The regional science museum has put out a tender for a useless machine: you switch it on, it opens up, an arm comes out, switches it off and hides again. They want it see-through on every side so visitors can follow what happens. It's for their shop and for loan boxes, ages 14 and up, about 1,000 a year. Shut and switched off it has to fit a box insert of 155 x 115 x 75 mm, and weigh no more than 400 g with cells. It runs on ordinary AA alkalines of any make, 3 V and about half a watt while it moves, and nothing at rest, because these sit on shelves for months. It should be off again about a second after you switch it on, even with the cells down to 1.1 V each.

It'll be handled by the public, indoors. Someone will press on whatever it opens, say 25 N at the edge once it's fully open, and nothing may snap. Someone will put the cells in backwards or start it while it's open for a cell change, and that mustn't break it either. Cells get changed without tools. The tender also scores repair: volunteers should be able to swap a cracked wall with a small screwdriver, and we have to supply spare panels for five years.

They'll pay about €45, so I need it out of our door for €25. The contract is renewed year by year, so I won't put more than €2,000 into tooling. We've got the usual exhibit-maker's shop: router, small mill and lathe, filament and resin printers, laser cutter, strip heater, vacuum former, a bench for soldering and assembly. Outside we can call on moulders, sheet-metal and turning shops, and the normal catalogues for motors, switches and fasteners.

**Design reasoning**

**What the arm has to do**

The hardest job is throwing the switch. A small toggle takes about 2.5 N at its ball. The arm must do that on tired cells in about a second, then park itself and cut its own current. The second load is a hand: 25 N on the open lid. Everything else is a clear box that can be mended.

A servo with a small controller would do the sequence, but it needs a board and firmware, and it draws current at rest. Two switches do the same. A double-pole toggle reverses a plain motor: on drives the finger out, off drives it back until it opens a limit switch. At rest no circuit is closed across the cells. The limit switch's third pin shorts the motor, so the finger coasts only a few degrees.

**The box**

A moulded clear tub and lid would look clean, but even €10,000 of tools is five times the limit and adds €10 to each of the first 1,000. Vacuum forming needs only cheap tools, but gives rounded, uneven walls and still has to be trimmed. I cut every panel by laser from flat acrylic. It needs no tool, the edges come out clear, and a spare panel in year five is just a file. Polycarbonate is tougher but chars under the laser.

One thickness, 3 mm, serves everything. The clear panels come to about 52,000 mm², so 52,000 × 3 × 0.00119 = 186 g. In 5 mm they would weigh 310 g and take my estimate of 320 g for the whole past 400.

Cemented joints would rule out repair, so each joint of the case has two tabs and an M2.5 x 10 screw between them. The screw runs into a nut held in a T-slot: stem 2.7 wide and 8.5 deep, nut pocket 5.2 x 2.2. There are nineteen such screws. Eighteen of them lie 1.5 mm from a panel's edge, where a closed 2.7 hole would leave 0.15 mm of wall, so they pass through open notches. Closed slots are 3.4 wide, because cast sheet sold as 3 mm can measure 3.3.

The lid is two halves, each 67 long, with a 1 mm gap. One is the flap that the finger lifts. The other carries the toggle and folds back for the cells. Each hangs on a strip of polyester tape, 82 x 15, across the outside of the seam. Pinned hinges would last longer but cost more parts and screws.

The finger and toggle sit on the centre line. The gearmotor reaches back 44.5 mm from there, and the wall's inner face is at 47, which sets the width at 100. The cells lie beside the finger on the other side. Putting them lengthwise behind the motor needs about 82 + 30 + 58 + 3 = 173 mm, over the 155 allowed, and even turned across they would add 12 mm to the case.

**A finger that goes round the lid's edge**

The shaft lies straight below the toggle, so a straight arm would run into the half that carries it. The finger is therefore a hook: hub, arm, elbow, then a bow concentric with the shaft, 41 mm in outside radius and 4.6 wide. The tip lifts the flap. Once the bow is under the flap's edge, the flap stays at about 8° while the finger turns on. A hand pressing there pushes toward the shaft, so the load puts no turning moment on the gears beyond friction.

With 25 N at the edge, the bow takes about 24 N. The worst moment is when the tip has just come under the edge. The elbow, about 4.7 x 3 there, then lies some 14 mm off the line of force: 24 × 14 / (3 × 4.7² / 6) = 30 MPa, and under 40 with the tight inner bend. Acrylic breaks at around 70.

A small pad crosses the tip and meets the ball at 54°; the toggle has gone over by 59°. A level push would lift the toggle's half of the lid: 2.5 N × 23.6 mm is 59 N mm, against about 12 from its weight. So I rake the pad by 30°. The push then points down at 23 to 28°, through the hinge line or just below it, and the lid stays shut.

**Torque, speed and stops**

On the raked pad the toggle needs 3.1 N plus friction, call it 3.5 N, at 34 mm from the shaft: 0.12 N m. I buy a 3 V gearmotor in a standard servo case, 273:1, 20 rpm, 0.25 N m at stall. At 1.1 V a cell, with half an ohm in cells and wires, 2.2 V / 5.5 Ω gives 0.4 A of the 0.6 A stall current, so about 0.16 N m after friction. That is enough, though 0.12 is above the 0.08 continuous rating for a tenth of a second. A 40 rpm box would have half the torque and fail. A 10 rpm box would need well over a second on tired cells.

A lug in the gearbox stops the finger at 63°, and this is where it ends if started with the toggle's half folded open. With the cells reversed, the finger's belly lands at -8° on a screw beside the limit switch: 0.25 N m / 20 mm = 12 N. Under the hub a cam of radius 11.5 presses the switch. Behind its nose the cam is concentric, so overrun doesn't press the lever much further.

The motor hangs by its four ears on a clear plate, with lock nuts because it shakes. Left free to turn, these would need a spanner, so two clear strips, 20 x 8, are bonded behind the plate. Each holds two nuts in hexagonal pockets, 5.2 across flats; a fingertip keeps a nut in while its screw starts. The plate's window is open at the top, so the motor drops in with its leads already soldered.

**Wires and assembly**

Six wires cross the service hinge. Each is gripped on both sides of it and has slack for the full swing. All soldering is done on the bench. The motor, plate and end wall go in as one unit with the finger on. The horn goes on with the gearbox against its front stop; 25 teeth and four holes give steps of 3.6°, so the stop lands within 2° of 63. The limit switch is set once, before the long walls close the box, with the finger on the stop screw and a 0.25 feeler under the cam. Then come the walls, the battery holder, the two lid halves and the tape. The cells go in last.

**Check against the brief**

- Size: 138.5 x 104 x 68 over screw heads, nuts and toggle, for an insert of 155 x 115 x 75. Met.
- Mass: 320 g estimated, to be weighed.
- See-through on every side: met. All six are clear sheet; milky tape covers only 82 x 15 at each end.
- Supply: two AA cells, 3 V. Any make fits, as the bays are 14.7 wide and the largest LR6 is 14.5. About 0.15 A running is 0.45 W, to be tested; the toggle push goes above that briefly. Nothing at rest: met, as the parked finger holds the limit switch open.
- Off in about a second: 59° at 120°/s is 0.5 s fresh. At 1.1 V a cell, 54° at 88°/s plus a slow push makes about 0.8 s. To be tested.
- 25 N on the open flap: to be tested. The finger has margin on paper, but the shaft carries the load 6.5 mm outside its bush, and the tape sees about 10 N sideways, 0.13 N per mm of its length. Weak spot: early in the lift the pad carries the flap 27 mm from the shaft. About 7 N at the edge stalls it there, and a hard slap loads the gears. Their teeth have to be worked out for that before release; if they are too weak, the gearbox needs stronger ones.
- Reversed cells or an open start: missed so far. The stops catch the finger, which is to be tested, but the motor stays stalled and can overheat.
- Cell change without tools: met. The toggle's half, 67 long, folds back and bares the whole 58 mm holder, where the cells only snap in; one slack wire is laid aside.
- Swapping a wall: met in part. A long wall comes off with three screws; an end wall also needs new tape. The motor plate needs no spanner, as pockets hold its lock nuts; a spare plate comes with their strips bonded on. The floor and the toggle's panel miss the need: they carry glued switches, so changing them takes soldering. These two spares come with the switch fitted, the floor's still free to be set to the finger with the screwdriver and a feeler packed with it. Whether its two screws hold that setting without glue is to be tested. To end the soldering, the leads of both switches need plugs before release; the plugs' room and price are to be worked out.
- Tooling: flat cutting and a few drill jigs should stay far below €2,000. Neither that nor the €25 is costed; cut sheet, one screw size for the case and a stock gearmotor serve both. Parts, laser time and bench hours have to be priced at 1,000 a year before we tender.

One trade-off can't stay. There is no fuse, so a held finger draws over half an amp until it is freed or switched off; a resettable fuse that tripped at that current would rob the toggle push. A finger on either stop does the same, and 0.55² × 5 Ω = 1.5 W can overheat the motor in its plastic case. Before release the motor needs a thermal cut-out, which opens on heat and so spares the push. Where it can feel the motor's heat, its wiring and its price are to be worked out; its trip point is to be tested on fresh cells, with the finger stalled on each stop.

One more point is open: the toggle's half has no latch, so a clumsy upward push on the toggle can lift it, and the finger then misses the toggle and stalls. That half needs a light catch that opens by hand.

The model below has no cut-out, plugs or catch yet.

design.py (build123d, millimetres) builds the pieces and their assembly, and ends with product, the parts list, where each made piece names the folder of its shop programs. Its other words: bodies: what moves as one, the first standing still; joins: how the copies of a body hold; joints: a tree, each at 0 in the pose drawn; holds_by: the pair that keeps a setting, or hand, or load; flexible: thin and springy; stops: copies that meet at the end of a range; couples: gears, screws, belts and cables; followers: pushed along until they touch; cables: drawn only; order: each copy with the way it comes from, and how far; show: about six seconds of the product at work; flexes: a piece that bends as the hinge; pushed: stays until it is moved on; in_place: wound, tied or threaded where it sits; yearly: how many are made in a year; spec: the ratings, loads, sizes and flows of such a product; drives: what moves each axis; tools: tool points with their payload. Part 1 of 2:

FILE: design.py
"""In a clear acrylic case: one gearmotor, one finger, two switches."""
import math
from collections import namedtuple

from build123d import *


# ---- Case. Heights count from the underside of the floor panel.
T = 3  # acrylic sheet
LENGTH, WIDTH, HEIGHT = 135, 100, 58
TUB = 41  # height of the seam between tub and lid halves
SPLIT = 1  # gap between the lid halves
HALF = (LENGTH - SPLIT) / 2  # length of a lid half
HALF_X = (LENGTH - HALF) / 2  # its middle
WALL, SKIRT = TUB - T, HEIGHT - TUB - T  # heights without tabs
WALL_Z, SKIRT_Z = T + WALL / 2, TUB + SKIRT / 2  # their middles, where the corner screws sit
INSIDE = WIDTH - 2 * T
END_X, SIDE_Y = (LENGTH - T) / 2, (WIDTH - T) / 2  # middle planes of the walls
TAPE_L, TAPE_W, TAPE_T = 82, 15, 0.1  # hinge tape
LID_OPEN = 170  # a lid half folds back until the nuts of its end skirt meet the wall

# ---- Screws and nuts: ISO 7045 pan heads, ISO 4032 nuts, ISO 10511 lock nuts. They are seated with 0.05 N m at most.
PAN_HEAD = {1.6: (3.2, 1.3), 2.5: (5, 2.1)}  # diameter, height
NUT = {2.5: (5, 2)}  # across flats, height
SCREW, SCREW_PITCH, SCREW_L, SCREW_HOLE = 2.5, 0.45, 10, 2.7
SMALL, SMALL_PITCH, SMALL_HOLE = 1.6, 0.35, 1.8
EAR_SCREW_L, LOCK_NUT_H = 12, 2.75  # the gearmotor shakes, so its screws have lock nuts
FOOT = PAN_HEAD[SCREW][1]  # the case stands on the heads of its four floor screws

# ---- Tab and T-slot joint
PLAY = 0.2  # on each side of a tab, and in all for a nut in its pocket
TAB, TAB_PITCH = 10, 20
LEAD_IN = 0.5  # chamfer on the corners of every tab
SLOT_L, SLOT_W = TAB + 2 * PLAY, T + 2 * PLAY  # takes a tab of the thickest cast sheet, 3.3
TONGUE = 8  # of a side skirt, between the two short tabs of the end skirt
SLOT_DEPTH, NUT_DEPTH = 8.5, 3.5  # from the mating edge to the slot's end, and to the nut

# ---- Finger, about its shaft
SHAFT_X, SHAFT_Z = -15, 27
HUB_R, HUB_HOLE, SPARE_HOLE = 9.5, 6.5, 2
BOW_R = 41  # outside of the bow, which is concentric with the shaft and lifts the flap
BACK_SLOPE, BACK_R = 32, 9  # upper edge of the arm, below level, and where it runs into the bow
BELLY_ANGLE, BELLY_R = 6, 15
CAM_R, NOSE_R, NOSE_ANGLE = 11.5, 2, -79  # a cam under the hub presses the limit switch; behind its nose it is concentric, so it can't bottom the lever
SCOOP_R = 18  # hollow in the belly, which clears the switch
BACK_STOP, FRONT_STOP = -8, 63  # the finger meets the stop screw; the lug of the output wheel meets its rib
TIP_ANGLE, TIP_W = 29, 5.4  # end of the bow above level, parked, and its width
RAKE = 30  # the pad leans over the toggle, so that its push can't lift the service half
PAD_W, PAD_H = 7, 4.6  # the pad stays inside the bow, so that the flap's edge can't catch behind it
TENON = 1.8
HORN_CIRCLE, HORN_TURN = 6, -20  # radius of the four holes, and the angle of the first
HORN_R, HORN_T, HORN_HUB_R, HORN_HUB_H = 9, 2, 3.8, 2.5  # round horn behind the hub
HORN_SCREW_L, FINGER_SCREW_L = 6, 5  # locked by the shaft's tight plastic thread, and by a touch of epoxy in the finger

# ---- Motor plate
PLATE_Y = 17.5  # its middle plane
PLATE_L = 70  # ends behind the finger
PLATE_X = T - LENGTH / 2 + PLATE_L / 2
PLATE_TABS = (-20, 20)  # floor tabs, from its middle
NUT_STRIP = (8, 20)  # one behind each pair of ears; its pockets keep the lock nuts from turning
WINDOW_PLAY = 0.5  # round the gearmotor. The window is open at the top, so that it goes in with its leads on

# ---- Gearmotor in a standard servo case: z is its output, z = 0 the underside of its ears
Stage = namedtuple("Stage", "module pinion wheel z0 z1")
CASE_L, CASE_W, CASE_R, CASE_WALL = 40.4, 20, 2, 1.2
CASE_X = 10.1 - CASE_L / 2  # the case's middle
CASE_BACK, CAP_SEAM, DECK, CASE_TOP = -29.5, -24, -5.5, 6
COLLAR_D, COLLAR_TOP, PIN_BOSS_D, BUSH_D = 13, 8.5, 9, 9
EARS_L, EAR_T, EAR_HOLE, EAR_PITCH = 54.5, 2.5, 4.4, (49.5, 10)
EAR_HOLES = [(CASE_X + i * EAR_PITCH[0] / 2, j * EAR_PITCH[1] / 2) for i in (-1, 1) for j in (-1, 1)]
GROMMET_D, GROMMET_LIP = 6.4, 0.7
EYELET_D, FLANGE_D, FLANGE_T = 3.3, 5.5, 0.3  # the eyelet's flange spreads the screw's pull over the acrylic
EAR_SEAT = GROMMET_LIP + FLANGE_T  # from the ears to the motor plate
POST_D, POST_IN, TIE_D = 3.8, 2.2, 1.6  # corner posts and the long screws in them
POSTS = [(CASE_X + i * (CASE_L / 2 - POST_IN), j * (CASE_W / 2 - POST_IN)) for i in (-1, 1) for j in (-1, 1)]
SPLINE_D, SPLINE_TEETH, SPLINE_TOP = 5.9, 25, 12.5  # standard 25-tooth servo spline
SHIFT = 0.4  # profile shift of every pinion
# Module, teeth of pinion and wheel, and the faces of the wheel: 273:1 in all
STAGES = [Stage(0.25, 12, 64, -5.2, -4.1), Stage(0.3, 14, 56, -3.8, -2.4), Stage(0.35, 12, 48, -2.1, -0.1), Stage(0.5, 10, 32, 0.2, 3.9)]
IDLER_X = -STAGES[3].module * (STAGES[3].pinion + STAGES[3].wheel) / 2
MOTOR_X = IDLER_X - STAGES[0].module * (STAGES[0].pinion + STAGES[0].wheel) / 2
SERVO_TURN, STOP_LUG_R, STOP_LUG_W, STOP_RIB_H = 180, 6.5, 2.4, 1  # as in any servo, a lug on the output wheel runs between two ribs in the cover
PIN_D, RUN, END_PLAY = 1.5, 0.06, 0.05  # gear pins and motor shaft, and the play on them
MOTOR_D, MOTOR_L, ARMATURE_D = 16, 19, 11.4
MOTOR_FRONT = DECK - 1
MOTOR_TAG_X, MOTOR_TAG_Y, OUTLET_Z = MOTOR_X - 4.5, 2, -27  # solder tags, and where the wires leave
GEARMOTOR_Y = PLATE_Y - T / 2 - EAR_SEAT

# ---- Sub-miniature toggle: z = 0 is the underside of the top
TOGGLE_X = SHAFT_X
TOGGLE_L, TOGGLE_W, TOGGLE_H = 8, 7.5, 9.5
TOGGLE_BUSH, TOGGLE_BUSH_H, TOGGLE_HOLE = 4.8, 4.3, 5.1  # 10-48 UNS bush
TOGGLE_PIVOT, TOGGLE_LEVER, TOGGLE_BALL, TOGGLE_TILT = 2.7, 7.1, 2.3, 12.5
LUG_PITCH, LUG_L = (2.54, 4), 3  # six solder lugs
GLUE_R, GLUE_H = 7, 4  # hot-melt collar round the switch, drawn even

# ---- Limit switch 13 x 6: its origin lies between its holes, and its lever points toward the motor end
LIMIT_X, LIMIT_Z = -8.5, 9.5
LIMIT_L, LIMIT_H, LIMIT_T, LIMIT_FOOT = 12.8, 6.5, 5.8, 1.5
LIMIT_PITCH, LIMIT_HOLE, LIMIT_SCREW_L = 6.5, 2, 10  # two M1.6 screws hold it on its stand; it is set once, in their play
LIMIT_HINGE, LIMIT_REACH, LIMIT_LEVER_W = (-5.4, 5.3), 10.8, 3.2
LIMIT_LEVER_T, LIMIT_LIFT, LIMIT_TRAVEL = 0.3, 12.5, 10.5  # the lever, its free slope and its travel; it trips at 7.5, and the cam presses it 9.3 at most
PLUNGER_X, PLUNGER_D = -1.5, 1.6
LIMIT_PIN_PITCH, LIMIT_PIN_L = 5.08, 3.5
PIN_END = 1 - LIMIT_FOOT - LIMIT_PIN_L  # where the wires are soldered on
STAND_Y, STAND_L, STAND_H = 3.5, 20, 11.5  # the black plate that carries it
STOP_SCREW_L, STOP_BOSS_R, STOP_ANGLE = 6, 3.75, 70  # a screw in its ear stands out under the belly, and meets the hollow at this angle
BEAD_L, BEAD_W, BEAD_R = 13, 6, 2  # hot-melt over the switch's pins, which grips their wires; drawn even

# ---- Holder for two AA cells (IEC LR6)
HOLDER_X, HOLDER_Y = -33, -30.5
HOLDER_L, HOLDER_W, HOLDER_H, HOLDER_R, HOLDER_END = 58, 32, 15, 7, 1.5
CELL_D, CELL_L, CELL_PITCH, CELL_Z = 14.3, 50.3, 15, 8.3
CELL_BAY = 14.7  # takes the largest IEC LR6 cell, 14.5
CONTACT_T, PIP, CLIP = 0.4, 0.5, 0.4  # contact plates, the pip on the plus ones, and how far the side clips reach over a cell
CELL_PLUS = HOLDER_L / 2 - HOLDER_END - CONTACT_T - PIP  # where a cell's plus end lies
NOTCH_L, NOTCH_Z, CLIP_SLIT, CLIP_TOP, CLIP_R = 14, 5.7, 2.5, 13, 3  # finger notch between the side clips, the slits that free them, and their round ends
STICKER = (40, 20, 0.8)  # thin hook-and-loop under the holder
HOLDER_Z = T + STICKER[2]
TAG_W, TAG_Y, TAG_Z = 2.4, 2.4, 2.8  # from each terminal's rivet a tag runs to the middle, where its lead is crimped
CLEAT, CLEAT_Z = (2.2, 10.6, 3), 10.5  # a cleat on the end wall grips the leads above their tags

# ---- Wires, over their insulation
WIRE, THIN_WIRE = 1.5, 0.8
TACK_GAP = 0.3  # between wires, and between them and the panel, in a dab of hot-melt
BIG_TACK, SMALL_TACK = (5.5, 4.5, WIRE, 4), (3.5, 2.5, THIN_WIRE, 2)  # radius and height of a dab, size and count of its wires; drawn even
BIG_TACK_AT = (-57, -9)
LID_TACK_AT = (-60, 14)  # keeps the hinge's bending off the toggle's lugs
LEAD_X = -HOLDER_L / 2 - CONTACT_T - WIRE / 2  # the wires run down the holder's end
CLEAT_WIRES = {"plus": (TAG_Y, WIRE), "minus": (-TAG_Y, WIRE), "brake": (-4.3, THIN_WIRE)}  # place across the holder, and size

ON_BASE = (Align.CENTER, Align.CENTER, Align.MIN)


def polar(radius, angle):
    return Vector(radius * math.cos(math.radians(angle)), radius * math.sin(math.radians(angle)))


FACE_WAY, PUSH_WAY = polar(1, TIP_ANGLE + RAKE), polar(1, TIP_ANGLE + RAKE + 90)  # along the pad's face, and square to it
PAD_SEAT = polar(BOW_R, TIP_ANGLE) - FACE_WAY * TIP_W / 2
PAD_FACE = PAD_SEAT + PUSH_WAY * T
FINGER_SCREWS, SPARE_HOLES = ([polar(HORN_CIRCLE, HORN_TURN + turn) for turn in turns] for turns in ((0, 180), (90, 270)))
NOSE, BELLY = polar(CAM_R - NOSE_R, NOSE_ANGLE), polar(BOW_R - BELLY_R, BELLY_ANGLE)  # centres of their arcs


def corner(a, b, across):
    """The angle between two sides of a triangle."""
    return math.degrees(math.acos((a ** 2 + b ** 2 - across ** 2) / (2 * a * b)))


SCOOP = polar(CAM_R + SCOOP_R, BELLY_ANGLE - corner(CAM_R + SCOOP_R, BELLY.length, BELLY_R + SCOOP_R))  # touches cam and belly
STOP_AT = (SCOOP + polar(SCOOP_R - SCREW / 2, STOP_ANGLE)).rotate(Axis.Z, BACK_STOP) + Vector(SHAFT_X - LIMIT_X, SHAFT_Z - T)  # on the stand
STAND_HOLES = [Vector(side * LIMIT_PITCH / 2, LIMIT_Z - T) for side in (-1, 1)]


def nose_presses_lever():
    """How far the parked finger presses the limit switch's lever, in degrees."""
    reach = Vector(SHAFT_X - LIMIT_X + LIMIT_HINGE[0], SHAFT_Z - LIMIT_Z - LIMIT_HINGE[1]) + NOSE
    slope = math.atan2(reach.Y, -reach.X) - math.asin((NOSE_R + LIMIT_LEVER_T / 2) / reach.length)
    return math.ceil(10 * (LIMIT_LIFT - math.degrees(slope))) / 10


def finger_meets_toggle(tilt):
    """The finger's angle at which its pad touches the ball of the lever."""
    ball = Vector(TOGGLE_X - SHAFT_X, HEIGHT - T + TOGGLE_PIVOT - SHAFT_Z) + polar(TOGGLE_LEVER, 90 - tilt)
    ahead = math.acos((PAD_FACE.dot(PUSH_WAY) + TOGGLE_BALL / 2) / ball.length)
    return math.floor(10 * (math.degrees(math.atan2(ball.Y, ball.X) + ahead) - TIP_ANGLE - RAKE - 90)) / 10


STRIKE, STROKE = finger_meets_toggle(TOGGLE_TILT), finger_meets_toggle(-TOGGLE_TILT)
LIMIT_PRESSED = nose_presses_lever()


# ---- Joint features. Each lies on the middle of an edge, with +y pointing out of the panel.
def edge(side, across, up):
    """The middle of one side of a rectangle that is centred on the origin."""
    x, y, turn = {"top": (0, up / 2, 0), "left": (-across / 2, 0, 90), "bottom": (0, -up / 2, 180), "right": (across / 2, 0, -90)}[side]
    return Location((x, y, 0), (0, 0, turn))


def tab(width=TAB):
    with BuildSketch() as feature:
        Rectangle(width, T, align=(Align.CENTER, Align.MIN))
        chamfer(feature.vertices().group_by(Axis.Y)[-1], LEAD_IN)
    return feature.sketch


def tabs(width=TAB, pitch=TAB_PITCH):
    with BuildSketch() as feature:
        with GridLocations(pitch, 0, 2, 1):
            add(tab(width))
    return feature.sketch


def t_slot():
    flats, height = NUT[SCREW]
    with BuildSketch() as feature:
        Rectangle(SCREW_HOLE, SLOT_DEPTH, align=(Align.CENTER, Align.MAX))
        with Locations((0, -NUT_DEPTH)):
            Rectangle(flats + PLAY, height + PLAY, align=(Align.CENTER, Align.MAX))
    return feature.sketch


def notches(width=SLOT_L, pitch=TAB_PITCH):
    """Room for two tabs, and between them an open notch for the screw."""
    with BuildSketch() as feature:
        with Locations((-pitch / 2, -T / 2), (pitch / 2, -T / 2)):
            Rectangle(width, T)
        SlotCenterToCenter(T, SCREW_HOLE, rotation=90)
    return feature.sketch


# ---- Laser-cut pieces, flat on z = 0
def make_floor():
    with BuildPart() as floor:
        with BuildSketch():
            Rectangle(LENGTH, WIDTH)
            with Locations(*[edge(side, LENGTH, WIDTH) for side in ("top", "left", "bottom", "right")]):
                add(notches(), mode=Mode.SUBTRACT)
            with Locations(*[(PLATE_X + x, PLATE_Y) for x in PLATE_TABS], (LIMIT_X, STAND_Y)):
                Rectangle(SLOT_L, SLOT_W, mode=Mode.SUBTRACT)  # slots for the motor plate and the switch stand
        extrude(amount=T)
    return floor.part


def make_long_wall():
    with BuildPart() as wall:
        with BuildSketch():
            Rectangle(LENGTH, WALL)
            with Locations(edge("bottom", LENGTH, WALL)):
                add(tabs())
                add(t_slot(), mode=Mode.SUBTRACT)
            with Locations(edge("left", LENGTH, WALL), edge("right", LENGTH, WALL)):
                add(notches(), mode=Mode.SUBTRACT)
        extrude(amount=T)
    return wall.part


def end_wall_outline():
    with BuildSketch() as outline:
        Rectangle(INSIDE, WALL)
        with Locations(*[edge(side, INSIDE, WALL) for side in ("left", "bottom", "right")]):
            add(tabs())
            add(t_slot(), mode=Mode.SUBTRACT)
    return outline.sketch


def make_flap_end_wall():
    with BuildPart() as wall:
        extrude(end_wall_outline(), amount=T)
    return wall.part


def make_motor_end_wall():
    with BuildPart() as wall:
        extrude(end_wall_outline(), amount=T)
        with BuildSketch():
            with Locations((PLATE_Y, 0)):
                Circle(SCREW_HOLE / 2)
                with GridLocations(0, TAB_PITCH, 1, 2):
                    Rectangle(SLOT_W, SLOT_L)
        extrude(amount=T, mode=Mode.SUBTRACT)
    return wall.part


def make_motor_plate():
    window = CASE_L + WINDOW_PLAY
    with BuildPart() as plate:
        with BuildSketch() as outline:
            Rectangle(PLATE_L, WALL)
            with Locations((SHAFT_X - PLATE_X, SHAFT_Z - WALL_Z)):
                with Locations((CASE_X, -(CASE_W + WINDOW_PLAY) / 2)):
                    RectangleRounded(window, WALL, T / 2, align=(Align.CENTER, Align.MIN), mode=Mode.SUBTRACT)  # standard servo window
                with Locations(*EAR_HOLES):
                    Circle(SCREW_HOLE / 2, mode=Mode.SUBTRACT)
            chamfer(outline.vertices().group_by(Axis.Y)[-1].sort_by(Axis.X)[1:3], 2 * LEAD_IN)  # its mouth
            with Locations(edge("left", PLATE_L, WALL)):
                add(tabs())
                add(t_slot(), mode=Mode.SUBTRACT)
            with Locations(*[Pos(x, 0) * edge("bottom", PLATE_L, WALL) for x in PLATE_TABS]):
                add(tab())
        extrude(amount=T)
    return plate.part


def make_nut_strip():
    with BuildPart() as strip:
        with BuildSketch():
            Rectangle(*NUT_STRIP)
            with Locations(*[Pos(0, side * EAR_PITCH[1] / 2) * Rot(0, 0, 30) for side in (-1, 1)]):
                RegularPolygon((NUT[SCREW][0] + PLAY) / 2, 6, major_radius=False, mode=Mode.SUBTRACT)
        extrude(amount=T)
    return strip.part


def top_outline():
    """Seen from above, with the hinge end at +x."""
    with BuildSketch() as outline:
        Rectangle(HALF, WIDTH)
        with Locations(*[edge(side, HALF, WIDTH) for side in ("top", "right", "bottom")]):
            add(notches(), mode=Mode.SUBTRACT)
    return outline.sketch


def make_flap_top():
    with BuildPart() as top:
        extrude(top_outline(), amount=T)
    return top.part


def make_toggle_top():
    with BuildPart() as top:
        extrude(top_outline(), amount=T)
        with Locations((-TOGGLE_X - HALF_X, 0, T)):
            Hole(TOGGLE_HOLE / 2)
    return top.part


def make_side_skirt():
    notch = (SKIRT - TONGUE) / 2
    with BuildPart() as skirt:
        with BuildSketch():
            Rectangle(HALF, SKIRT)
            with Locations(edge("top", HALF, SKIRT)):
                add(tabs())
                add(t_slot(), mode=Mode.SUBTRACT)
            with Locations(edge("right", HALF, SKIRT)):
                add(notches(notch, SKIRT - notch), mode=Mode.SUBTRACT)
        extrude(amount=T)
    return skirt.part


def make_end_skirt():
    short = (SKIRT - TONGUE) / 2 - PLAY
    with BuildPart() as skirt:
        with BuildSketch():
            Rectangle(INSIDE, SKIRT)
            with Locations(edge("left", INSIDE, SKIRT), edge("right", INSIDE, SKIRT)):
                add(tabs(short, SKIRT - short))
            with Locations(edge("top", INSIDE, SKIRT)):
                add(tabs())
            with Locations(*[edge(side, INSIDE, SKIRT) for side in ("left", "top", "right")]):
                add(t_slot(), mode=Mode.SUBTRACT)
        extrude(amount=T)
    return skirt.part


def make_finger():
    tip_out, tip_in = PAD_SEAT + FACE_WAY * TIP_W / 2, PAD_SEAT - FACE_WAY * TIP_W / 2
    flank = NOSE_ANGLE - math.degrees(math.acos((HUB_R - NOSE_R) / NOSE.length))  # square to the cam's flank
    under, over = polar(HUB_R, flank), polar(HUB_R, 90 - BACK_SLOPE)  # where cam and arm leave the hub
    back = over + polar(math.sqrt((tip_in.length - BACK_R) ** 2 - (HUB_R + BACK_R) ** 2), -BACK_SLOPE)  # end of the arm's upper edge
    crook = back + polar(BACK_R, 90 - BACK_SLOPE)  # centre of the inner elbow
    with BuildPart() as finger:
        with BuildSketch():
            with BuildLine():
                ramp = Line(under, NOSE + polar(NOSE_R, flank))
                nose = RadiusArc(ramp @ 1, polar(CAM_R, NOSE_ANGLE), -NOSE_R)
                dwell = RadiusArc(nose @ 1, SCOOP.normalized() * CAM_R, -CAM_R)
                scoop = RadiusArc(dwell @ 1, SCOOP + (BELLY - SCOOP).normalized() * SCOOP_R, SCOOP_R)
                belly = RadiusArc(scoop @ 1, polar(BOW_R, BELLY_ANGLE), -BELLY_R)
                RadiusArc(belly @ 1, tip_out, -BOW_R)
                Line(tip_out, tip_in)
                inside = RadiusArc(tip_in, crook.normalized() * tip_in.length, tip_in.length)
                RadiusArc(inside @ 1, back, BACK_R)
                Line(back, over)
                ThreePointArc(over, (-HUB_R, 0), under)
            make_face()
            with Locations(PAD_SEAT):
                add(tab(TENON), rotation=TIP_ANGLE + RAKE)  # tenon for the pad
            Circle(HUB_HOLE / 2, mode=Mode.SUBTRACT)  # room for the horn's screw
        extrude(amount=T)
        with Locations((0, 0, T)):
            with Locations(*FINGER_SCREWS):
                Hole(SMALL / 2)  # tapped M1.6 right through
            with Locations(*SPARE_HOLES):
                Hole(SPARE_HOLE / 2)
    return finger.part


def make_tip_pad():
    with BuildPart() as pad:
        with BuildSketch():
            Rectangle(PAD_W, PAD_H)
            Rectangle(SLOT_W, TENON + 2 * PLAY, mode=Mode.SUBTRACT)
        extrude(amount=T)
    return pad.part


def make_switch_stand():
    with BuildPart() as stand:
        with BuildSketch() as outline:
            Rectangle(STAND_L, STAND_H, align=(Align.CENTER, Align.MIN))
            with Locations(STOP_AT):
                Circle(STOP_BOSS_R)  # ear for the stop screw
            fillet([outline.vertices().sort_by_distance(middle)[0] for middle in ((0, STAND_H), (STAND_L / 2, STAND_H / 2))], T / 2)  # the ear's roots
            add(tab(), rotation=180)  # bonded in the floor
        extrude(amount=T)
        with Locations((0, 0, T)):
            with Locations(*STAND_HOLES):
                Hole(SMALL / 2)  # tapped M1.6 right through
            with Locations(STOP_AT):
                Hole(SCREW / 2)  # tapped M2.5 right through
    return stand.part


# ---- Standard parts
def make_screw(d, length):
    head, high = PAN_HEAD[d]
    with BuildPart() as screw:
        with BuildSketch(Plane.XZ):
            with BuildLine():
                Polyline((0.25 * head, high), (0, high), (0, -length), (0.38 * d, -length), (d / 2, 0.12 * d - length), (d / 2, 0), (head / 2, 0), (head / 2, 0.4 * high))
                RadiusArc((head / 2, 0.4 * high), (0.25 * head, high), -0.65 * high)
            make_face()
        revolve(axis=Axis.Z)
        with Locations((0, 0, high)):  # cross recess
            Box(0.55 * head, 0.12 * head, high, mode=Mode.SUBTRACT)
            Box(0.12 * head, 0.55 * head, high, mode=Mode.SUBTRACT)
    return screw.part


def make_nut(d):
    flats, high = NUT[d]
    with BuildPart() as nut:
        with BuildSketch(Plane.XZ):
            Polygon((d / 2, 0), (flats / 2, 0), (0.6 * flats, 0.06 * flats), (0.6 * flats, high - 0.06 * flats), (flats / 2, high), (d / 2, high), align=None)
        revolve(axis=Axis.Z)
        with BuildSketch():
            RegularPolygon(flats / 2, 6, major_radius=False)
        extrude(amount=high, mode=Mode.INTERSECT)
    return nut.part


def make_lock_nut():
    flats, high = NUT[SCREW]
    with BuildPart() as nut:
        add(make_nut(SCREW))
        with Locations((0, 0, high)):
            Cone(0.47 * flats, 0.4 * flats, LOCK_NUT_H - high, align=ON_BASE)  # crown with the nylon ring
        Hole(SCREW / 2)
    return nut.part


def make_hinge_tape():
    with BuildPart() as tape:
        Box(TAPE_L, TAPE_W, TAPE_T, align=ON_BASE)
    return tape.part


# ---- Gearmotor
def case_outline(z):
    with BuildSketch(Plane.XY.offset(z)) as outline:
        with Locations((CASE_X, 0)):
            RectangleRounded(CASE_L, CASE_W, CASE_R)
    return outline.sketch


def case_room(z):
    with BuildSketch(Plane.XY.offset(z)) as room:
        with Locations((CASE_X, 0)):
            Rectangle(CASE_L - 2 * CASE_WALL, CASE_W - 2 * CASE_WALL)
        with Locations(*POSTS):
            Circle(POST_D / 2, mode=Mode.SUBTRACT)
    return room.sketch


def make_gear_cover():
    with BuildPart() as cover:
        extrude(case_outline(DECK), amount=CASE_TOP - DECK)
        fillet(cover.edges().group_by(Axis.Z)[-1], 0.8)
        with BuildSketch():
            with Locations((CASE_X, 0)):
                RectangleRounded(EARS_L, CASE_W - 1, 1.5)
                with GridLocations(EARS_L, EAR_PITCH[1], 2, 2):
                    Rectangle(EAR_HOLE, 2, mode=Mode.SUBTRACT)  # mouths for the grommets
            with Locations(*EAR_HOLES):
                Circle(EAR_HOLE / 2, mode=Mode.SUBTRACT)
        extrude(amount=EAR_T)
        with BuildSketch(Plane.XZ):
            with Locations((CASE_X, EAR_T)):
                Trapezoid(EARS_L - 2, 2, 20, align=(Align.CENTER, Align.MIN))  # a rib on each ear
        extrude(amount=0.7, both=True)
        with Locations((0, 0, CASE_TOP)):
            Cylinder(COLLAR_D / 2, COLLAR_TOP - CASE_TOP, align=ON_BASE)
            with Locations((IDLER_X, 0)):
                Cylinder(PIN_BOSS_D / 2, 1.2, align=ON_BASE)
        extrude(case_room(DECK), amount=CASE_TOP - 1 - DECK, mode=Mode.SUBTRACT)
        with BuildSketch(Plane.XY.offset(CASE_TOP - 1)):  # the two stop ribs
            for turn, side in ((FRONT_STOP, 1), (FRONT_STOP - SERVO_TURN, -1)):
                with Locations(Rot(0, 0, turn) * Pos(BUSH_D / 2, side * STOP_LUG_W)):
                    Rectangle(STOP_LUG_R - BUSH_D / 2, STOP_LUG_W, align=(Align.MIN, Align.CENTER))
        extrude(amount=-STOP_RIB_H)
        with Locations((0, 0, CASE_TOP - 1)):
            Cylinder(BUSH_D / 2, COLLAR_TOP, align=ON_BASE, mode=Mode.SUBTRACT)
            with Locations((IDLER_X, 0)):
                Cylinder(PIN_D / 2, 1.2, align=ON_BASE, mode=Mode.SUBTRACT)
        with Locations(*[(x, y, DECK) for x, y in POSTS]):
            Cylinder(TIE_D / 2, -DECK, align=ON_BASE, mode=Mode.SUBTRACT)
    return cover.part


def make_gearmotor_case():
    with BuildPart() as case:
        extrude(case_outline(CAP_SEAM), amount=DECK - CAP_SEAM)
        chamfer(case.edges().group_by(Axis.Z)[0] + case.edges().group_by(Axis.Z)[-1], 0.25)  # the two seams
        extrude(case_room(CAP_SEAM), amount=MOTOR_FRONT - CAP_SEAM, mode=Mode.SUBTRACT)
        with Locations((0, 0, MOTOR_FRONT - 2)):  # seats of the two gear pins
            Cylinder(1.6, STAGES[1].z0 - END_PLAY - MOTOR_FRONT + 2, align=ON_BASE)
            with Locations((IDLER_X + 0.5, 0)):
                Cylinder(1.4, 2, align=ON_BASE)
        with Locations((0, 0, MOTOR_FRONT - 1), (IDLER_X, 0, MOTOR_FRONT - 1)):
            Cylinder(PIN_D / 2, CASE_TOP, align=ON_BASE, mode=Mode.SUBTRACT)
        with Locations((MOTOR_X, 0, DECK)):
            Hole(2.5, 1)  # takes the motor's boss
        with Locations(*[(x, y, DECK) for x, y in POSTS]):
            Hole(TIE_D / 2)
    return case.part


def make_gearmotor_cap():
    with BuildPart() as cap:
        extrude(case_outline(CASE_BACK), amount=CAP_SEAM - CASE_BACK)
        fillet(cap.edges().group_by(Axis.Z)[0], 0.6)
        extrude(case_room(CASE_BACK + 1), amount=CAP_SEAM - CASE_BACK, mode=Mode.SUBTRACT)
        with Locations(*[(CASE_X - CASE_L / 2, side * MOTOR_TAG_Y, OUTLET_Z) for side in (-1, 1)]):
            Cylinder(WIRE / 2, 3 * CASE_WALL, rotation=(0, 90, 0), mode=Mode.SUBTRACT)  # outlets, which grip the two wires
        with Locations(*[Location((x, y, CASE_BACK), (180, 0, 0)) for x, y in POSTS]):
            CounterBoreHole(TIE_D / 2, TIE_D, 1.4)
    return cap.part


def make_tie_screw():
    with BuildPart() as screw:
        Cylinder(TIE_D / 2, -CASE_BACK - 2, align=ON_BASE)
        with Locations((0, 0, -1.2)):
            Cylinder(TIE_D - 0.1, 1.2, align=ON_BASE)
            Box(1.8, 0.4, 1.2, mode=Mode.SUBTRACT)
            Box(0.4, 1.8, 1.2, mode=Mode.SUBTRACT)
    return screw.part


def sleeve(outside, bore, z0, z1):
    with BuildPart() as part:
        with BuildSketch(Plane.XY.offset(z0)):
            Circle(outside / 2)
            if bore:
                Circle(bore / 2, mode=Mode.SUBTRACT)
        extrude(amount=z1 - z0)
    return part.part


def make_output_bush():
    return sleeve(BUSH_D, SPLINE_D + RUN, CASE_TOP - 1, COLLAR_TOP)


def make_idler_pin():
    return sleeve(PIN_D, 0, MOTOR_FRONT - 1, CASE_TOP + 0.2)


def make_output_pin():
    return sleeve(PIN_D, 0, MOTOR_FRONT - 1, STAGES[3].z1 - 0.5)


def make_eyelet():
    with BuildPart() as eyelet:
        add(sleeve(EYELET_D, SCREW_HOLE, -EAR_SEAT, EAR_T + GROMMET_LIP))
        add(sleeve(FLANGE_D, SCREW_HOLE, -EAR_SEAT, -GROMMET_LIP))
    return eyelet.part


def make_grommet():
    with BuildPart() as grommet:
        add(sleeve(GROMMET_D, EYELET_D, -GROMMET_LIP, EAR_T + GROMMET_LIP))
        add(sleeve(GROMMET_D, EAR_HOLE, 0, EAR_T), mode=Mode.SUBTRACT)
    return grommet.part


def teeth(stage, count, z):
    """Involute teeth of 20 degrees at height z. A pinion has a tooth on the line of centres, a wheel a gap."""
    module = stage.module
    shift, first = (SHIFT, 0) if count == stage.pinion else (-SHIFT, 180 / count)
    pitch_r, pressure = module * count / 2, math.radians(20)
    base, tip, root = pitch_r * math.cos(pressure), pitch_r + module * (1 + shift), pitch_r - module * (1.25 - shift)
    thick = module * (math.pi / 2 + 2 * shift * math.tan(pressure) - 0.08)  # less backlash

    def half(radius):
        roll = math.acos(base / max(radius, base))
        return math.degrees(thick / (2 * pitch_r) + math.tan(pressure) - pressure - math.tan(roll) + roll)

    flank = (root, (max(root, base) + tip) / 2, tip)
    with BuildSketch(Plane.XY.offset(z)) as gear:
        with BuildLine():
            for k in range(count):
                middle = first + 360 * k / count
                rising, falling = [polar(r, middle - half(r)) for r in flank], [polar(r, middle + half(r)) for r in flank[::-1]]
                ThreePointArc(*rising)
                Line(rising[-1], falling[0])
                ThreePointArc(*falling)
                Line(falling[-1], polar(root, middle + 360 / count - half(root)))
        make_face()
    return gear.sketch


def make_cluster_gear(k):
    """The wheel of one stage with the pinion of the next."""
    stage, following = STAGES[k], STAGES[k + 1]
    top = STAGES[k + 2].z0 if k < 2 else CASE_TOP - 1
    with BuildPart() as gear:
        extrude(teeth(stage, stage.wheel, stage.z0), amount=stage.z1 - stage.z0)
        extrude(teeth(following, following.pinion, stage.z1), amount=top - END_PLAY - stage.z1)
        if k == 0:
            add(sleeve(2 * PIN_D, 0, DECK + END_PLAY, stage.z0))  # thrust hub on the deck
        Hole((PIN_D + RUN) / 2)
    return gear.part


def spline(z, play=0.0):
    with BuildSketch(Plane.XY.offset(z)) as outline:
        Polygon(*[polar(SPLINE_D / 2 + play - 0.3 * (k % 2), 180 * k / SPLINE_TEETH) for k in range(2 * SPLINE_TEETH)], align=None)
    return outline.sketch


def make_output_gear():
    *_, count, z0, z1 = STAGES[3]
    with BuildPart() as gear:
        extrude(teeth(STAGES[3], count, z0), amount=z1 - z0)
        add(sleeve(BUSH_D - 1, 0, z1, CASE_TOP - 1 - END_PLAY))  # shoulder under the bush
        with Locations((0, 0, z1)):
            Box(STOP_LUG_R, STOP_LUG_W, STOP_RIB_H - END_PLAY, align=(Align.MIN, Align.CENTER, Align.MIN))  # stop lug
        add(sleeve(SPLINE_D, 0, z1, COLLAR_TOP + 0.2))
        extrude(spline(COLLAR_TOP + 0.2), amount=SPLINE_TOP - COLLAR_TOP - 0.2)
        add(sleeve(PIN_D + RUN, 0, z0, z1), mode=Mode.SUBTRACT)
        with Locations((0, 0, SPLINE_TOP)):
            Hole(SCREW / 2, HORN_SCREW_L)
    return gear.part


def make_motor_can():
    back = MOTOR_FRONT - MOTOR_L
    with BuildPart() as can:
        add(sleeve(MOTOR_D, 0, back, MOTOR_FRONT))
        fillet(can.edges().group_by(Axis.Z)[-1], 0.6)
        add(sleeve(5, 0, back - 1, DECK))  # bosses with the two sintered bushes
        add(sleeve(MOTOR_D - 1.2, 0, back + 1.5, MOTOR_FRONT - 0.8), mode=Mode.SUBTRACT)
        with BuildSketch(Plane.XY.offset(back + 6)):  # two magnets
            Circle(MOTOR_D / 2 - 0.6)
            Circle(ARMATURE_D / 2 + 0.3, mode=Mode.SUBTRACT)
            Rectangle(MOTOR_D, 4, mode=Mode.SUBTRACT)
        extrude(amount=10)
        with Locations(*[(MOTOR_TAG_X - MOTOR_X, side * MOTOR_TAG_Y, back - 1.2) for side in (-1, 1)]):
            Box(2, 0.4, 2.4)  # solder tags
        Hole((PIN_D + RUN) / 2)
    return can.part


def make_motor_rotor():
    back = MOTOR_FRONT - MOTOR_L
    with BuildPart() as rotor:
        with BuildSketch(Plane.XY.offset(back + 6)):  # three wound poles
            Circle(ARMATURE_D / 2)
            with PolarLocations(ARMATURE_D / 2, 3):
                Rectangle(6, 1.2, mode=Mode.SUBTRACT)
        extrude(amount=10)
        add(sleeve(PIN_D, 0, back - 0.8, STAGES[0].z1))
        add(sleeve(3.2, 0, back + 1.5 + END_PLAY, MOTOR_FRONT - 0.8 - END_PLAY))  # commutator and thrust sleeve
        extrude(teeth(STAGES[0], STAGES[0].pinion, DECK + 0.2), amount=STAGES[0].z1 - DECK)
    return rotor.part


def make_capacitor():
    with BuildPart() as capacitor:
        Box(1.6, 2 * MOTOR_TAG_Y - 0.4, 1.6)
        fillet(capacitor.edges().filter_by(Axis.Y), 0.4)
    return capacitor.part


def make_horn():
    """z = 0 is the face that carries the finger."""
    with BuildPart() as horn:
        add(sleeve(2 * HORN_R, 0, -HORN_T, 0))
        add(sleeve(2 * HORN_HUB_R, 0, -HORN_T - HORN_HUB_H, -HORN_T))
        extrude(spline(SPLINE_TOP - GEARMOTOR_Y + T / 2, 0.02), amount=-HORN_T - HORN_HUB_H, mode=Mode.SUBTRACT)
        Hole(SCREW_HOLE / 2)
        with PolarLocations(HORN_CIRCLE, 4, HORN_TURN):
            Hole(SMALL_HOLE / 2)
    return horn.part


# ---- Toggle
def make_toggle_bush():
    with BuildPart() as bush:
        Cylinder(TOGGLE_BUSH / 2, TOGGLE_BUSH_H, align=ON_BASE)
        chamfer(bush.edges().group_by(Axis.Z)[-1], 0.4)
        with Locations((0, 0, -0.25)):
            Box(TOGGLE_L, TOGGLE_W, 0.5)  # steel cover over the case
        with Locations((0, 0, TOGGLE_BUSH_H)):
            Hole(0.33 * TOGGLE_BUSH + 0.05, TOGGLE_BUSH_H - 0.5)
    return bush.part


def make_toggle_case():
    with BuildPart() as case:
        with Locations((0, 0, -TOGGLE_H)):
            Box(TOGGLE_L, TOGGLE_W, TOGGLE_H - 0.5, align=ON_BASE)
        chamfer(case.edges().group_by(Axis.Z)[0], 0.4)
    return case.part


def make_toggle_lugs():
    with BuildPart() as lugs:
        with BuildSketch(Plane.YZ):
            with Locations((0, -TOGGLE_H - LUG_L / 2)):
                Rectangle(1.6, LUG_L)
                with Locations((0, -0.5)):
                    Circle(0.45, mode=Mode.SUBTRACT)
        lug = extrude(amount=0.25, both=True, mode=Mode.PRIVATE)
        with GridLocations(*LUG_PITCH, 3, 2):
            add(lug)
    return lugs.part


def make_toggle_lever():
    """Upright, about its pivot."""
    with BuildPart() as lever:
        Sphere(0.33 * TOGGLE_BUSH)
        Cone(0.85, TOGGLE_BALL / 2 - 0.02, TOGGLE_LEVER, align=ON_BASE)
        with Locations((0, 0, TOGGLE_LEVER)):
            Sphere(TOGGLE_BALL / 2)
    return lever.part


def make_glue_collar():
    with BuildPart() as glue:
        with BuildSketch(Plane.XZ):
            with BuildLine():
                Polyline((GLUE_R - 1, -GLUE_H), (0, -GLUE_H), (0, 0), (GLUE_R, 0))
                RadiusArc((GLUE_R, 0), (GLUE_R - 1, -GLUE_H), GLUE_H)
            make_face()
        revolve(axis=Axis.Z)
        Box(TOGGLE_L, TOGGLE_W, 2 * TOGGLE_H, mode=Mode.SUBTRACT)
    return glue.part


def tack_wires(d, count):
    """Where the wires cross a dab."""
    return [Vector((k - (count - 1) / 2) * (d + TACK_GAP), 0, d / 2 + TACK_GAP) for k in range(count)]


def make_wire_tack(radius, high, d, count):
    """On a panel at z = 0, over wires that run along y."""
    with BuildPart() as glue:
        with BuildSketch(Plane.XZ):
            with BuildLine():
                Polyline((0, high), (0, 0), (radius, 0))
                TangentArc((0, high), (radius, 0), tangent=(1, 0))
            make_face()
        revolve(axis=Axis.Z)
        with Locations(*tack_wires(d, count)):
            Cylinder(d / 2 + 0.05, 2 * radius, rotation=(90, 0, 0), mode=Mode.SUBTRACT)
    return glue.part


# ---- Limit switch
def make_limit_case():
    top = LIMIT_H - LIMIT_FOOT
    with BuildPart() as case:
        with Locations((0, top - LIMIT_H / 2)):
            Box(LIMIT_L, LIMIT_H, LIMIT_T, align=ON_BASE)
        chamfer(case.edges().filter_by(Axis.Z), 0.4)
        with GridLocations(LIMIT_PITCH, 0, 2, 1):
            Hole(LIMIT_HOLE / 2)
        with Locations((PLUNGER_X, top - 1.4, LIMIT_T / 2)):
            Box(PLUNGER_D + 0.9, 2.8, PLUNGER_D + 0.1, mode=Mode.SUBTRACT)  # the plunger's guide
        with Locations((*LIMIT_HINGE, LIMIT_T / 2)):
            Cylinder(0.65, LIMIT_LEVER_W + 0.2, mode=Mode.SUBTRACT)  # groove for the lever's hinge
        with BuildSketch(Plane.XY.offset(LIMIT_T - 1.2)):
            with Locations((0, top - LIMIT_H / 2)):
                Rectangle(LIMIT_L, LIMIT_H)
                Rectangle(LIMIT_L - 0.4, LIMIT_H - 0.4, mode=Mode.SUBTRACT)
        extrude(amount=0.15, mode=Mode.SUBTRACT)  # joint of case and cover
    return case.part


def make_limit_lever():
    """At its free slope."""
    under = (PLUNGER_X - LIMIT_HINGE[0]) * math.tan(math.radians(LIMIT_LIFT)) + LIMIT_HINGE[1] - 0.1  # top of the plunger
    foot = LIMIT_H - LIMIT_FOOT - 1
    with BuildPart() as lever:
        with Locations(Location((*LIMIT_HINGE, LIMIT_T / 2), (0, 0, LIMIT_LIFT))):
            Cylinder(0.6, LIMIT_LEVER_W)  # rolled end, the hinge
            with Locations((LIMIT_REACH / 2, 0)):
                Box(LIMIT_REACH, LIMIT_LEVER_T, LIMIT_LEVER_W)
        with Locations(Location((PLUNGER_X, (under + foot) / 2, LIMIT_T / 2), (90, 0, 0))):
            Cylinder(PLUNGER_D / 2, under - foot)  # the plunger, drawn in one with the lever
    return lever.part


def make_limit_pins():
    with BuildPart() as pins:
        with Locations((0, -LIMIT_FOOT - LIMIT_PIN_L / 2, LIMIT_T / 2)):
            with GridLocations(LIMIT_PIN_PITCH, 0, 3, 1):
                Box(0.5, LIMIT_PIN_L, 1.2)
    return pins.part


def make_glue_bead():
    """In the switch's frame, between its foot and the floor."""
    with BuildPart() as glue:
        with Locations((0, -LIMIT_FOOT, LIMIT_T)):
            Box(BEAD_L, LIMIT_Z - LIMIT_FOOT - T, BEAD_W, align=(Align.CENTER, Align.MAX, Align.MAX))
        fillet(glue.edges().group_by(Axis.Z)[0].sort_by(Axis.Y)[1:], BEAD_R)
        add(make_limit_pins(), mode=Mode.SUBTRACT)
        with Locations((0, PIN_END, LIMIT_T / 2)):
            with GridLocations(LIMIT_PIN_PITCH, 0, 3, 1):
                Cylinder(THIN_WIRE / 2 + 0.05, BEAD_W, align=(Align.CENTER, Align.CENTER, Align.MAX), mode=Mode.SUBTRACT)
    return glue.part


# ---- Cells and holder
def make_holder_tray():
    room = HOLDER_L - 2 * HOLDER_END
    with BuildPart() as tray:
        Box(HOLDER_L, HOLDER_W, HOLDER_H, align=ON_BASE)
        fillet(tray.edges().filter_by(Axis.X).group_by(Axis.Z)[-1], HOLDER_R)
        fillet(tray.faces().filter_by(Axis.X).edges().filter_by_position(Axis.Z, 1, HOLDER_H), HOLDER_END / 2)  # rims of the end walls
        with BuildSketch(Plane.YZ):  # a cradle for each cell
            with Locations(*[(side * CELL_PITCH / 2, CELL_Z + (CELL_BAY - CELL_D) / 2 - 0.01) for side in (-1, 1)]):
                Circle(CELL_BAY / 2)
            with Locations((0, CELL_Z)):
                Rectangle(CELL_PITCH + CELL_D - 2 * CLIP, HOLDER_H, align=(Align.CENTER, Align.MIN))
        extrude(amount=room / 2, both=True, mode=Mode.SUBTRACT)
        with BuildSketch(Plane.XZ):  # leaves two side clips for each cell
            with Locations((0, NOTCH_Z)):
                Rectangle(room, HOLDER_H, align=(Align.CENTER, Align.MIN))
                RectangleRounded(room - 2 * CLIP_SLIT, 2 * (CLIP_TOP - NOTCH_Z), CLIP_R, mode=Mode.SUBTRACT)
                Rectangle(NOTCH_L, HOLDER_H, align=(Align.CENTER, Align.MIN))
        extrude(amount=HOLDER_W, both=True, mode=Mode.SUBTRACT)
        with BuildSketch(Plane.XY.offset(CLEAT_Z)):  # the wires snap into its grooves
            with Locations((-HOLDER_L / 2, 0)):
                Rectangle(*CLEAT[:2], align=(Align.MAX, Align.CENTER))
            for y, d in CLEAT_WIRES.values():
                with Locations((LEAD_X, y)):
                    Circle(d / 2, mode=Mode.SUBTRACT)
                    Rectangle(CLEAT[0], 0.7 * d, align=(Align.MAX, Align.CENTER), mode=Mode.SUBTRACT)
        extrude(amount=CLEAT[2])
        with Locations(*[Location((-HOLDER_L / 2, side * CELL_PITCH / 2, CELL_Z), (0, -90, 0)) for side in (-1, 1)]):
            Hole(1, HOLDER_END)  # rivets of the two terminals
    return tray.part


def make_holder_contacts():
    inner = HOLDER_L / 2 - HOLDER_END - CONTACT_T
    reach = inner + CELL_PLUS - CELL_L  # the springs are drawn half a wire into the cells
    coil = Helix(pitch=reach / 3, height=reach, radius=4.6, cone_angle=-20)
    with BuildPart() as spring:
        with BuildSketch(Plane(coil @ 0, z_dir=coil % 0)):
            Circle(0.35)
        sweep(path=coil, is_frenet=True)
    with BuildPart() as contacts:
        for way in (-1, 1):  # the two cells lie opposite ways
            y = -way * CELL_PITCH / 2
            for end in (-1, 1):
                with Locations(Location((end * inner, y, CELL_Z), (0, 90 * end, 0))):
                    Cylinder(5.2, CONTACT_T, align=ON_BASE)
            with Locations(Location((way * inner, y, CELL_Z), (0, -90 * way, 0))):
                Cylinder(2, PIP, align=ON_BASE)
            with Locations(Location((-way * inner, y, CELL_Z), (0, 90 * way, 0))):
                add(spring.part)
            with Locations(Location((-inner - CONTACT_T, y, CELL_Z), (0, -90, 0))):
                Cylinder(1, HOLDER_END, align=ON_BASE)  # terminal rivet and its head
                with Locations((0, 0, HOLDER_END)):
                    Cylinder(2, CONTACT_T, align=ON_BASE)
            with BuildSketch(Plane.YZ.offset(-HOLDER_L / 2)):  # its tag
                rivet, crimp = Vector(y, CELL_Z), Vector(-way * TAG_Y, TAG_Z)
                SlotCenterPoint((rivet + crimp) / 2, crimp, TAG_W)
            extrude(amount=-CONTACT_T)
        with Locations((inner + CONTACT_T / 2, 0, CELL_Z + 1)):
            Box(CONTACT_T, CELL_PITCH, 1.5)  # link that puts the cells in series
    return contacts.part


def make_cell():
    with BuildPart() as cell:
        Cylinder(CELL_D / 2, CELL_L - 1.2, align=ON_BASE)
        fillet(cell.edges().filter_by(GeomType.CIRCLE), 0.45)
        Cylinder(2.55, CELL_L, align=ON_BASE)
    return cell.part


def make_holder_pad():
    with BuildPart() as pad:
        Box(*STICKER, align=ON_BASE)
    return pad.part


# ---- Places
X, Y, Z = Vector(1, 0, 0), Vector(0, 1, 0), Vector(0, 0, 1)


def at(x, y, z):
    return [x, y, z + FOOT]


def place(x, y, z, normal=Z, across=X):
    return Location(Plane(tuple(at(x, y, z)), x_dir=across, z_dir=normal))


def lengthwise(x, y, z, way=1):
    """A panel that stands along the case, with its middle plane at y."""
    return place(x, y + way * T / 2, z, -Y * way, X * way)


def crosswise(x, z):
    """A panel that stands across the case, with its middle plane at x."""
    return place(x - T / 2, 0, z, X, Y)


def lid_joints(end):
    return [*[place(end * END_X, side * WIDTH / 2, SKIRT_Z, Y * side, X) for side in (-1, 1)],
            *[place(end * HALF_X, side * SIDE_Y, HEIGHT, Z, Y) for side in (-1, 1)],
            place(end * END_X, 0, HEIGHT, Z, X)]

# Each joint is placed under its screw's head, with x square to the panel that holds the nut.
JOINTS = [place(-LENGTH / 2, PLATE_Y, WALL_Z, -X, Y),  # 1: motor plate
          *[place(end * END_X, side * WIDTH / 2, WALL_Z, Y * side, X) for end in (-1, 1) for side in (-1, 1)],  # 2 to 5: tub corners
          *[place(end * END_X, 0, 0, -Z, X) for end in (-1, 1)],  # 6, 7: floor to end walls
          *[place(0, side * SIDE_Y, 0, -Z, Y) for side in (-1, 1)],  # 8, 9: floor to long walls
          *lid_joints(-1),  # 10 to 14: service half
          *lid_joints(1)]  # 15 to 19: flap
IN_POCKET = Pos(0, 0, -T - NUT_DEPTH - NUT[SCREW][1])
GEARMOTOR = place(SHAFT_X, GEARMOTOR_Y, SHAFT_Z, -Y)
EARS = [GEARMOTOR * Pos(x, y) for x, y in EAR_HOLES]
FINGER = lengthwise(SHAFT_X, 0, SHAFT_Z)
PAD = FINGER * Location(Plane(PAD_SEAT + Z * T / 2, x_dir=Z, z_dir=PUSH_WAY))
TOGGLE = place(TOGGLE_X, 0, HEIGHT - T)
STAND = lengthwise(LIMIT_X, STAND_Y, T)
LIMIT = place(LIMIT_X, STAND_Y - T / 2 - LIMIT_T, LIMIT_Z, Y, -X)
LIMIT_PIVOT = LIMIT * Pos(*LIMIT_HINGE, LIMIT_T / 2)
HOLDER = place(HOLDER_X, HOLDER_Y, HOLDER_Z)
HINGE_TACK, LID_TACK = place(*BIG_TACK_AT, HEIGHT - T, -Z), place(*LID_TACK_AT, HEIGHT - T, -Z)

if __name__ == "__main__":
    long_wall, side_skirt, end_skirt, tape, cell = make_long_wall(), make_side_skirt(), make_end_skirt(), make_hinge_tape(), make_cell()
    screw, nut, tie_screw, grommet, eyelet = make_screw(SCREW, SCREW_L), make_nut(SCREW), make_tie_screw(), make_grommet(), make_eyelet()
    finger_screw, switch_screw = make_screw(SMALL, FINGER_SCREW_L), make_screw(SMALL, LIMIT_SCREW_L)
    ear_screw, lock_nut, nut_strip = make_screw(SCREW, EAR_SCREW_L), make_lock_nut(), make_nut_strip()
    assembly = Compound(children=[
        place(0, 0, 0) * make_floor(),  # Floor-1
        *[lengthwise(0, side * SIDE_Y, WALL_Z) * long_wall for side in (-1, 1)],  # Long wall
        crosswise(-END_X, WALL_Z) * make_motor_end_wall(),  # Motor end wall-1
        crosswise(END_X, WALL_Z) * make_flap_end_wall(),  # Flap end wall-1
        lengthwise(PLATE_X, PLATE_Y, WALL_Z) * make_motor_plate(),  # Motor plate-1
        *[lengthwise(SHAFT_X + CASE_X + side * EAR_PITCH[0] / 2, PLATE_Y + T, SHAFT_Z) * nut_strip for side in (-1, 1)],  # Nut strip
        place(-HALF_X, 0, HEIGHT - T, Z, -X) * make_toggle_top(),  # Toggle top-1
        place(HALF_X, 0, HEIGHT - T) * make_flap_top(),  # Flap top-1
        *[lengthwise(end * HALF_X, side * SIDE_Y, SKIRT_Z, end) * side_skirt for end in (-1, 1) for side in (-1, 1)],  # Side skirt
        *[crosswise(end * END_X, SKIRT_Z) * end_skirt for end in (-1, 1)],  # End skirt
        *[place(end * LENGTH / 2, 0, TUB, X * end, Y) * tape for end in (-1, 1)],  # Hinge tape
        *[joint * screw for joint in JOINTS],  # Screw
        *[joint * IN_POCKET * nut for joint in JOINTS],  # Nut
        *[ear * Pos(0, 0, EAR_T + GROMMET_LIP) * ear_screw for ear in EARS],  # Ear screw
        *[ear * Pos(0, 0, -EAR_SEAT - T) * Rot(180, 0, 30) * lock_nut for ear in EARS],  # Ear nut
        GEARMOTOR * make_gearmotor_case(),  # Gearmotor case-1
        GEARMOTOR * make_gear_cover(),  # Gear cover-1
        GEARMOTOR * make_gearmotor_cap(),  # Gearmotor cap-1
        *[GEARMOTOR * Pos(x, y, CASE_BACK + 1.4) * tie_screw for x, y in POSTS],  # Gearmotor tie
        *[ear * grommet for ear in EARS],  # Grommet
        *[ear * eyelet for ear in EARS],  # Eyelet
        GEARMOTOR * make_output_bush(),  # Output bush-1
        GEARMOTOR * make_output_pin(),  # Output pin-1
        GEARMOTOR * Pos(IDLER_X, 0) * make_idler_pin(),  # Idler pin-1
        GEARMOTOR * Pos(MOTOR_X, 0) * make_motor_can(),  # Motor can-1
        GEARMOTOR * Pos(MOTOR_X, 0) * make_motor_rotor(),  # Motor rotor-1
        GEARMOTOR * Pos(MOTOR_TAG_X + 0.3, 0, OUTLET_Z) * make_capacitor(),  # Suppression capacitor-1
        GEARMOTOR * Pos(IDLER_X, 0) * make_cluster_gear(0),  # First gear-1
        GEARMOTOR * make_cluster_gear(1),  # Second gear-1
        GEARMOTOR * Pos(IDLER_X, 0) * make_cluster_gear(2),  # Third gear-1
        GEARMOTOR * make_output_gear(),  # Output gear-1
        FINGER * make_horn(),  # Horn-1
        FINGER * make_screw(SCREW, HORN_SCREW_L),  # Horn screw-1
        FINGER * make_finger(),  # Finger-1
        *[FINGER * Pos(spot - Z * HORN_T) * Rot(180, 0, 0) * finger_screw for spot in FINGER_SCREWS],  # Finger screw
        PAD * make_tip_pad(),  # Tip pad-1
        TOGGLE * make_toggle_bush(),  # Toggle bush-1
        TOGGLE * make_toggle_case(),  # Toggle case-1
        TOGGLE * make_toggle_lugs(),  # Toggle terminals-1
        TOGGLE * Pos(0, 0, TOGGLE_PIVOT) * Rot(0, -TOGGLE_TILT, 0) * make_toggle_lever(),  # Toggle lever-1
        TOGGLE * make_glue_collar(),  # Glue collar-1
        HINGE_TACK * make_wire_tack(*BIG_TACK),  # Wire tack-1
        LID_TACK * make_wire_tack(*SMALL_TACK),  # Thin wire tack-1
        STAND * make_switch_stand(),  # Switch stand-1
        STAND * Pos(STOP_AT) * Rot(180, 0, 0) * make_screw(SCREW, STOP_SCREW_L),  # Stop screw-1
        LIMIT * make_limit_case(),  # Limit switch case-1
        LIMIT * make_limit_pins(),  # Limit switch terminals-1
        LIMIT_PIVOT * Rot(0, 0, -LIMIT_PRESSED) * LIMIT_PIVOT.inverse() * LIMIT * make_limit_lever(),  # Limit switch lever-1
        *[STAND * Pos(spot + Z * (T + LIMIT_T)) * switch_screw for spot in STAND_HOLES],  # Switch screw
        LIMIT * make_glue_bead(),  # Glue bead-1
        place(HOLDER_X, HOLDER_Y, T) * make_holder_pad(),  # Holder pad-1
        HOLDER * make_holder_tray(),  # Battery holder-1
        HOLDER * make_holder_contacts(),  # Battery contacts-1
        *[HOLDER * Location((way * (CELL_PLUS - CELL_L), -way * CELL_PITCH / 2, CELL_Z), (0, 90 * way, 0)) * cell for way in (1, -1)],  # Cell
    ])


# ---- Product
def copies(name, *numbers):
    return [f"{name}-{n}" for n in numbers]


def put(names, way, travel=20):
    return {"put": [names] if isinstance(names, str) else names, "from": list(way), "travel": travel}


def bolt(number, nut_way):
    return [put(f"Nut-{number}", nut_way, 10), put(f"Screw-{number}", Plane(JOINTS[number - 1]).z_dir)]


def lid_steps(top, end):
    """One lid half, built on the bench."""
    first, skirt, end_skirt = (10, 1, "End skirt-1") if end < 0 else (15, 3, "End skirt-2")
    return [{"put": [top]}, put(end_skirt, -Z), *bolt(first + 4, X * end),
            *[step for k, side in enumerate((-1, 1))
              for step in (put(f"Side skirt-{skirt + k}", Y * side), *bolt(first + k, X * end), *bolt(first + 2 + k, Y * side))]]


def wire(d, colour, *runs):
    """Each run is a body and its points; a point may bring its direction."""
    spots = [(body, Vector(at(*p[:3])), p[3] if len(p) > 3 else None) for body, points in runs for p in points]
    through = []
    for k, (body, spot, way) in enumerate(spots):
        if way is None:
            way = (spot - spots[k - 1][1]).normalized() if k else Vector()
            way += (spots[k + 1][1] - spot).normalized() if k + 1 < len(spots) else Vector()
        through.append([body, list(spot), list(way.normalized())])
    return {"d": d, "finish": f"{colour} plastic", "through": through}


def lug(column, row):
    return (TOGGLE_X + column * LUG_PITCH[0], row * LUG_PITCH[1] / 2, HEIGHT - T - TOGGLE_H - LUG_L + 1)


def tack(k, spot=HINGE_TACK, sizes=BIG_TACK):
    """Where wire k goes into a dab and comes out."""
    radius, _, d, count = sizes
    enters, leaves = ((spot * Pos(tack_wires(d, count)[k] + Y * side * radius)).position - Z * FOOT for side in (-1, 1))
    return [(*point, leaves - enters) for point in (enters, leaves)]


def motor_end(side):
    y, z = GEARMOTOR_Y - OUTLET_Z, SHAFT_Z + side * MOTOR_TAG_Y
    return [(SHAFT_X + CASE_X - CASE_L / 2 - 1, y, z, X), (SHAFT_X + MOTOR_TAG_X - 1, y, z, X)]


def holder_end(name):
    """Down through the cleat, to the tag."""
    y, _ = CLEAT_WIRES[name]
    tag = TAG_Z + (CELL_Z - TAG_Z) * (abs(y) - TAG_Y) / (CELL_PITCH / 2 - TAG_Y)
    return [(HOLDER_X + LEAD_X, HOLDER_Y + y, HOLDER_Z + z, -Z) for z in (CLEAT_Z + CLEAT[2], tag)]


def limit_end(k, way=Y):
    """Through the bead, to a pin: -1 normally closed, 0 normally open, 1 common."""
    return [(LIMIT_X + k * LIMIT_PIN_PITCH, STAND_Y - T / 2 - depth, LIMIT_Z + PIN_END, way) for depth in (BEAD_W, LIMIT_T / 2 + 0.6)]


def tapped(d, pitch, spots):
    return [{"male": False, "d": d, "pitch": pitch, "from": [spot.X, spot.Y, 0], "to": [spot.X, spot.Y, T]} for spot in spots]


GEARMOTOR_NAME = "gearmotor in a standard servo case 40 x 20, 3 V, 0.6 A stall, spur gearbox 273:1, 20 rpm, 0.25 N m, 180 deg between its stops, with 100 nF suppression capacitor and grommets"
TOGGLE_NAME = "sub-miniature toggle switch 10-48, on-on, DPDT, 3 A 28 V, 2.5 N"
LIMIT_NAME = "subminiature microswitch with lever, 13 x 6, 3 A, PCB"
HOLDER_NAME = "battery holder 2 x AA, 58 x 32 x 15, leads, 3 V"
MILKY, AMBER = "#d8d4cc translucent plastic", "#c4bc9c frosted plastic"
GEAR_JOINTS = [("third gear", "Third gear-1", IDLER_X), ("second gear", "Second gear-1", 0), ("first gear", "First gear-1", IDLER_X), ("rotor", "Motor rotor-1", MOTOR_X)]
GEAR_TRAIN = [("finger", "Output gear-1", 0), *GEAR_JOINTS]
GEARMOTOR_COPIES = ["Gearmotor case-1", "Gear cover-1", "Gearmotor cap-1", *copies("Gearmotor tie", 1, 2, 3, 4), *copies("Grommet", 1, 2, 3, 4), *copies("Eyelet", 1, 2, 3, 4),
                    "Output bush-1", "Output pin-1", "Idler pin-1", "Motor can-1", "Suppression capacitor-1", *[copy for _, copy, _ in GEAR_TRAIN]]

product = {
    "name": "A desk toy robot in a clear case",
    "yearly": 1000,
    "pieces": {
        **{name: {"folder": name.lower().replace(" ", "_"), "material": "acrylic", "finish": "clear"}
           for name in ("Floor", "Long wall", "Motor end wall", "Flap end wall", "Motor plate", "Nut strip", "Toggle top", "Flap top", "Side skirt", "End skirt")},
        "Finger": {"folder": "finger", "material": "acrylic", "finish": "black plastic", "threads": tapped(SMALL, SMALL_PITCH, FINGER_SCREWS)},
        "Tip pad": {"folder": "tip_pad", "material": "acrylic", "finish": "black plastic"},
        "Switch stand": {"folder": "switch_stand", "material": "acrylic", "finish": "black plastic",
                         "threads": tapped(SMALL, SMALL_PITCH, STAND_HOLES) + tapped(SCREW, SCREW_PITCH, [STOP_AT])},
        "Hinge tape": {"bought": "polyester adhesive tape 15 x 0.1, translucent, 82 long", "material": "PET", "finish": MILKY, "grams": 0.15, "flexible": True},
        "Screw": {"bought": f"ISO7045 M{SCREW}x{SCREW_L}", "finish": "blackened steel"},
        "Nut": {"bought": f"ISO4032 M{SCREW}", "finish": "zinc steel"},
        "Ear screw": {"bought": f"ISO7045 M{SCREW}x{EAR_SCREW_L}", "finish": "zinc steel"},
        "Ear nut": {"bought": f"ISO10511 M{SCREW}", "finish": "zinc steel"},
        "Horn screw": {"bought": f"ISO7045 M{SCREW}x{HORN_SCREW_L}", "finish": "blackened steel"},
        "Finger screw": {"bought": f"ISO7045 M{SMALL}x{FINGER_SCREW_L}", "finish": "zinc steel"},
        "Switch screw": {"bought": f"ISO7045 M{SMALL}x{LIMIT_SCREW_L}", "finish": "zinc steel"},
        "Stop screw": {"bought": f"ISO7045 M{SCREW}x{STOP_SCREW_L}", "finish": "blackened steel"},
        "Gearmotor case": {"bought": GEARMOTOR_NAME, "material": "PC", "finish": AMBER, "grams": 3.9},
        "Gear cover": {"bought": GEARMOTOR_NAME, "material": "PC", "finish": AMBER, "grams": 3.7},
        "Gearmotor cap": {"bought": GEARMOTOR_NAME, "material": "PC", "finish": MILKY, "grams": 1.7},
        "Gearmotor tie": {"bought": GEARMOTOR_NAME, "material": "steel", "finish": "zinc steel", "grams": 0.5},
        "Grommet": {"bought": GEARMOTOR_NAME, "material": "rubber", "finish": "black rubber", "grams": 0.08},
        "Eyelet": {"bought": GEARMOTOR_NAME, "material": "brass", "finish": "brass", "grams": 0.1},
        "Output bush": {"bought": GEARMOTOR_NAME, "material": "sintered bronze", "finish": "brass", "grams": 0.9},
        "Output pin": {"bought": GEARMOTOR_NAME, "material": "hardened steel", "finish": "steel", "grams": 0.16},
        "Idler pin": {"bought": GEARMOTOR_NAME, "material": "hardened steel", "finish": "steel", "grams": 0.19},
        "Motor can": {"bought": GEARMOTOR_NAME, "material": "steel", "finish": "zinc steel", "grams": 9},
        "Motor rotor": {"bought": GEARMOTOR_NAME, "material": "steel", "finish": "copper", "grams": 6},
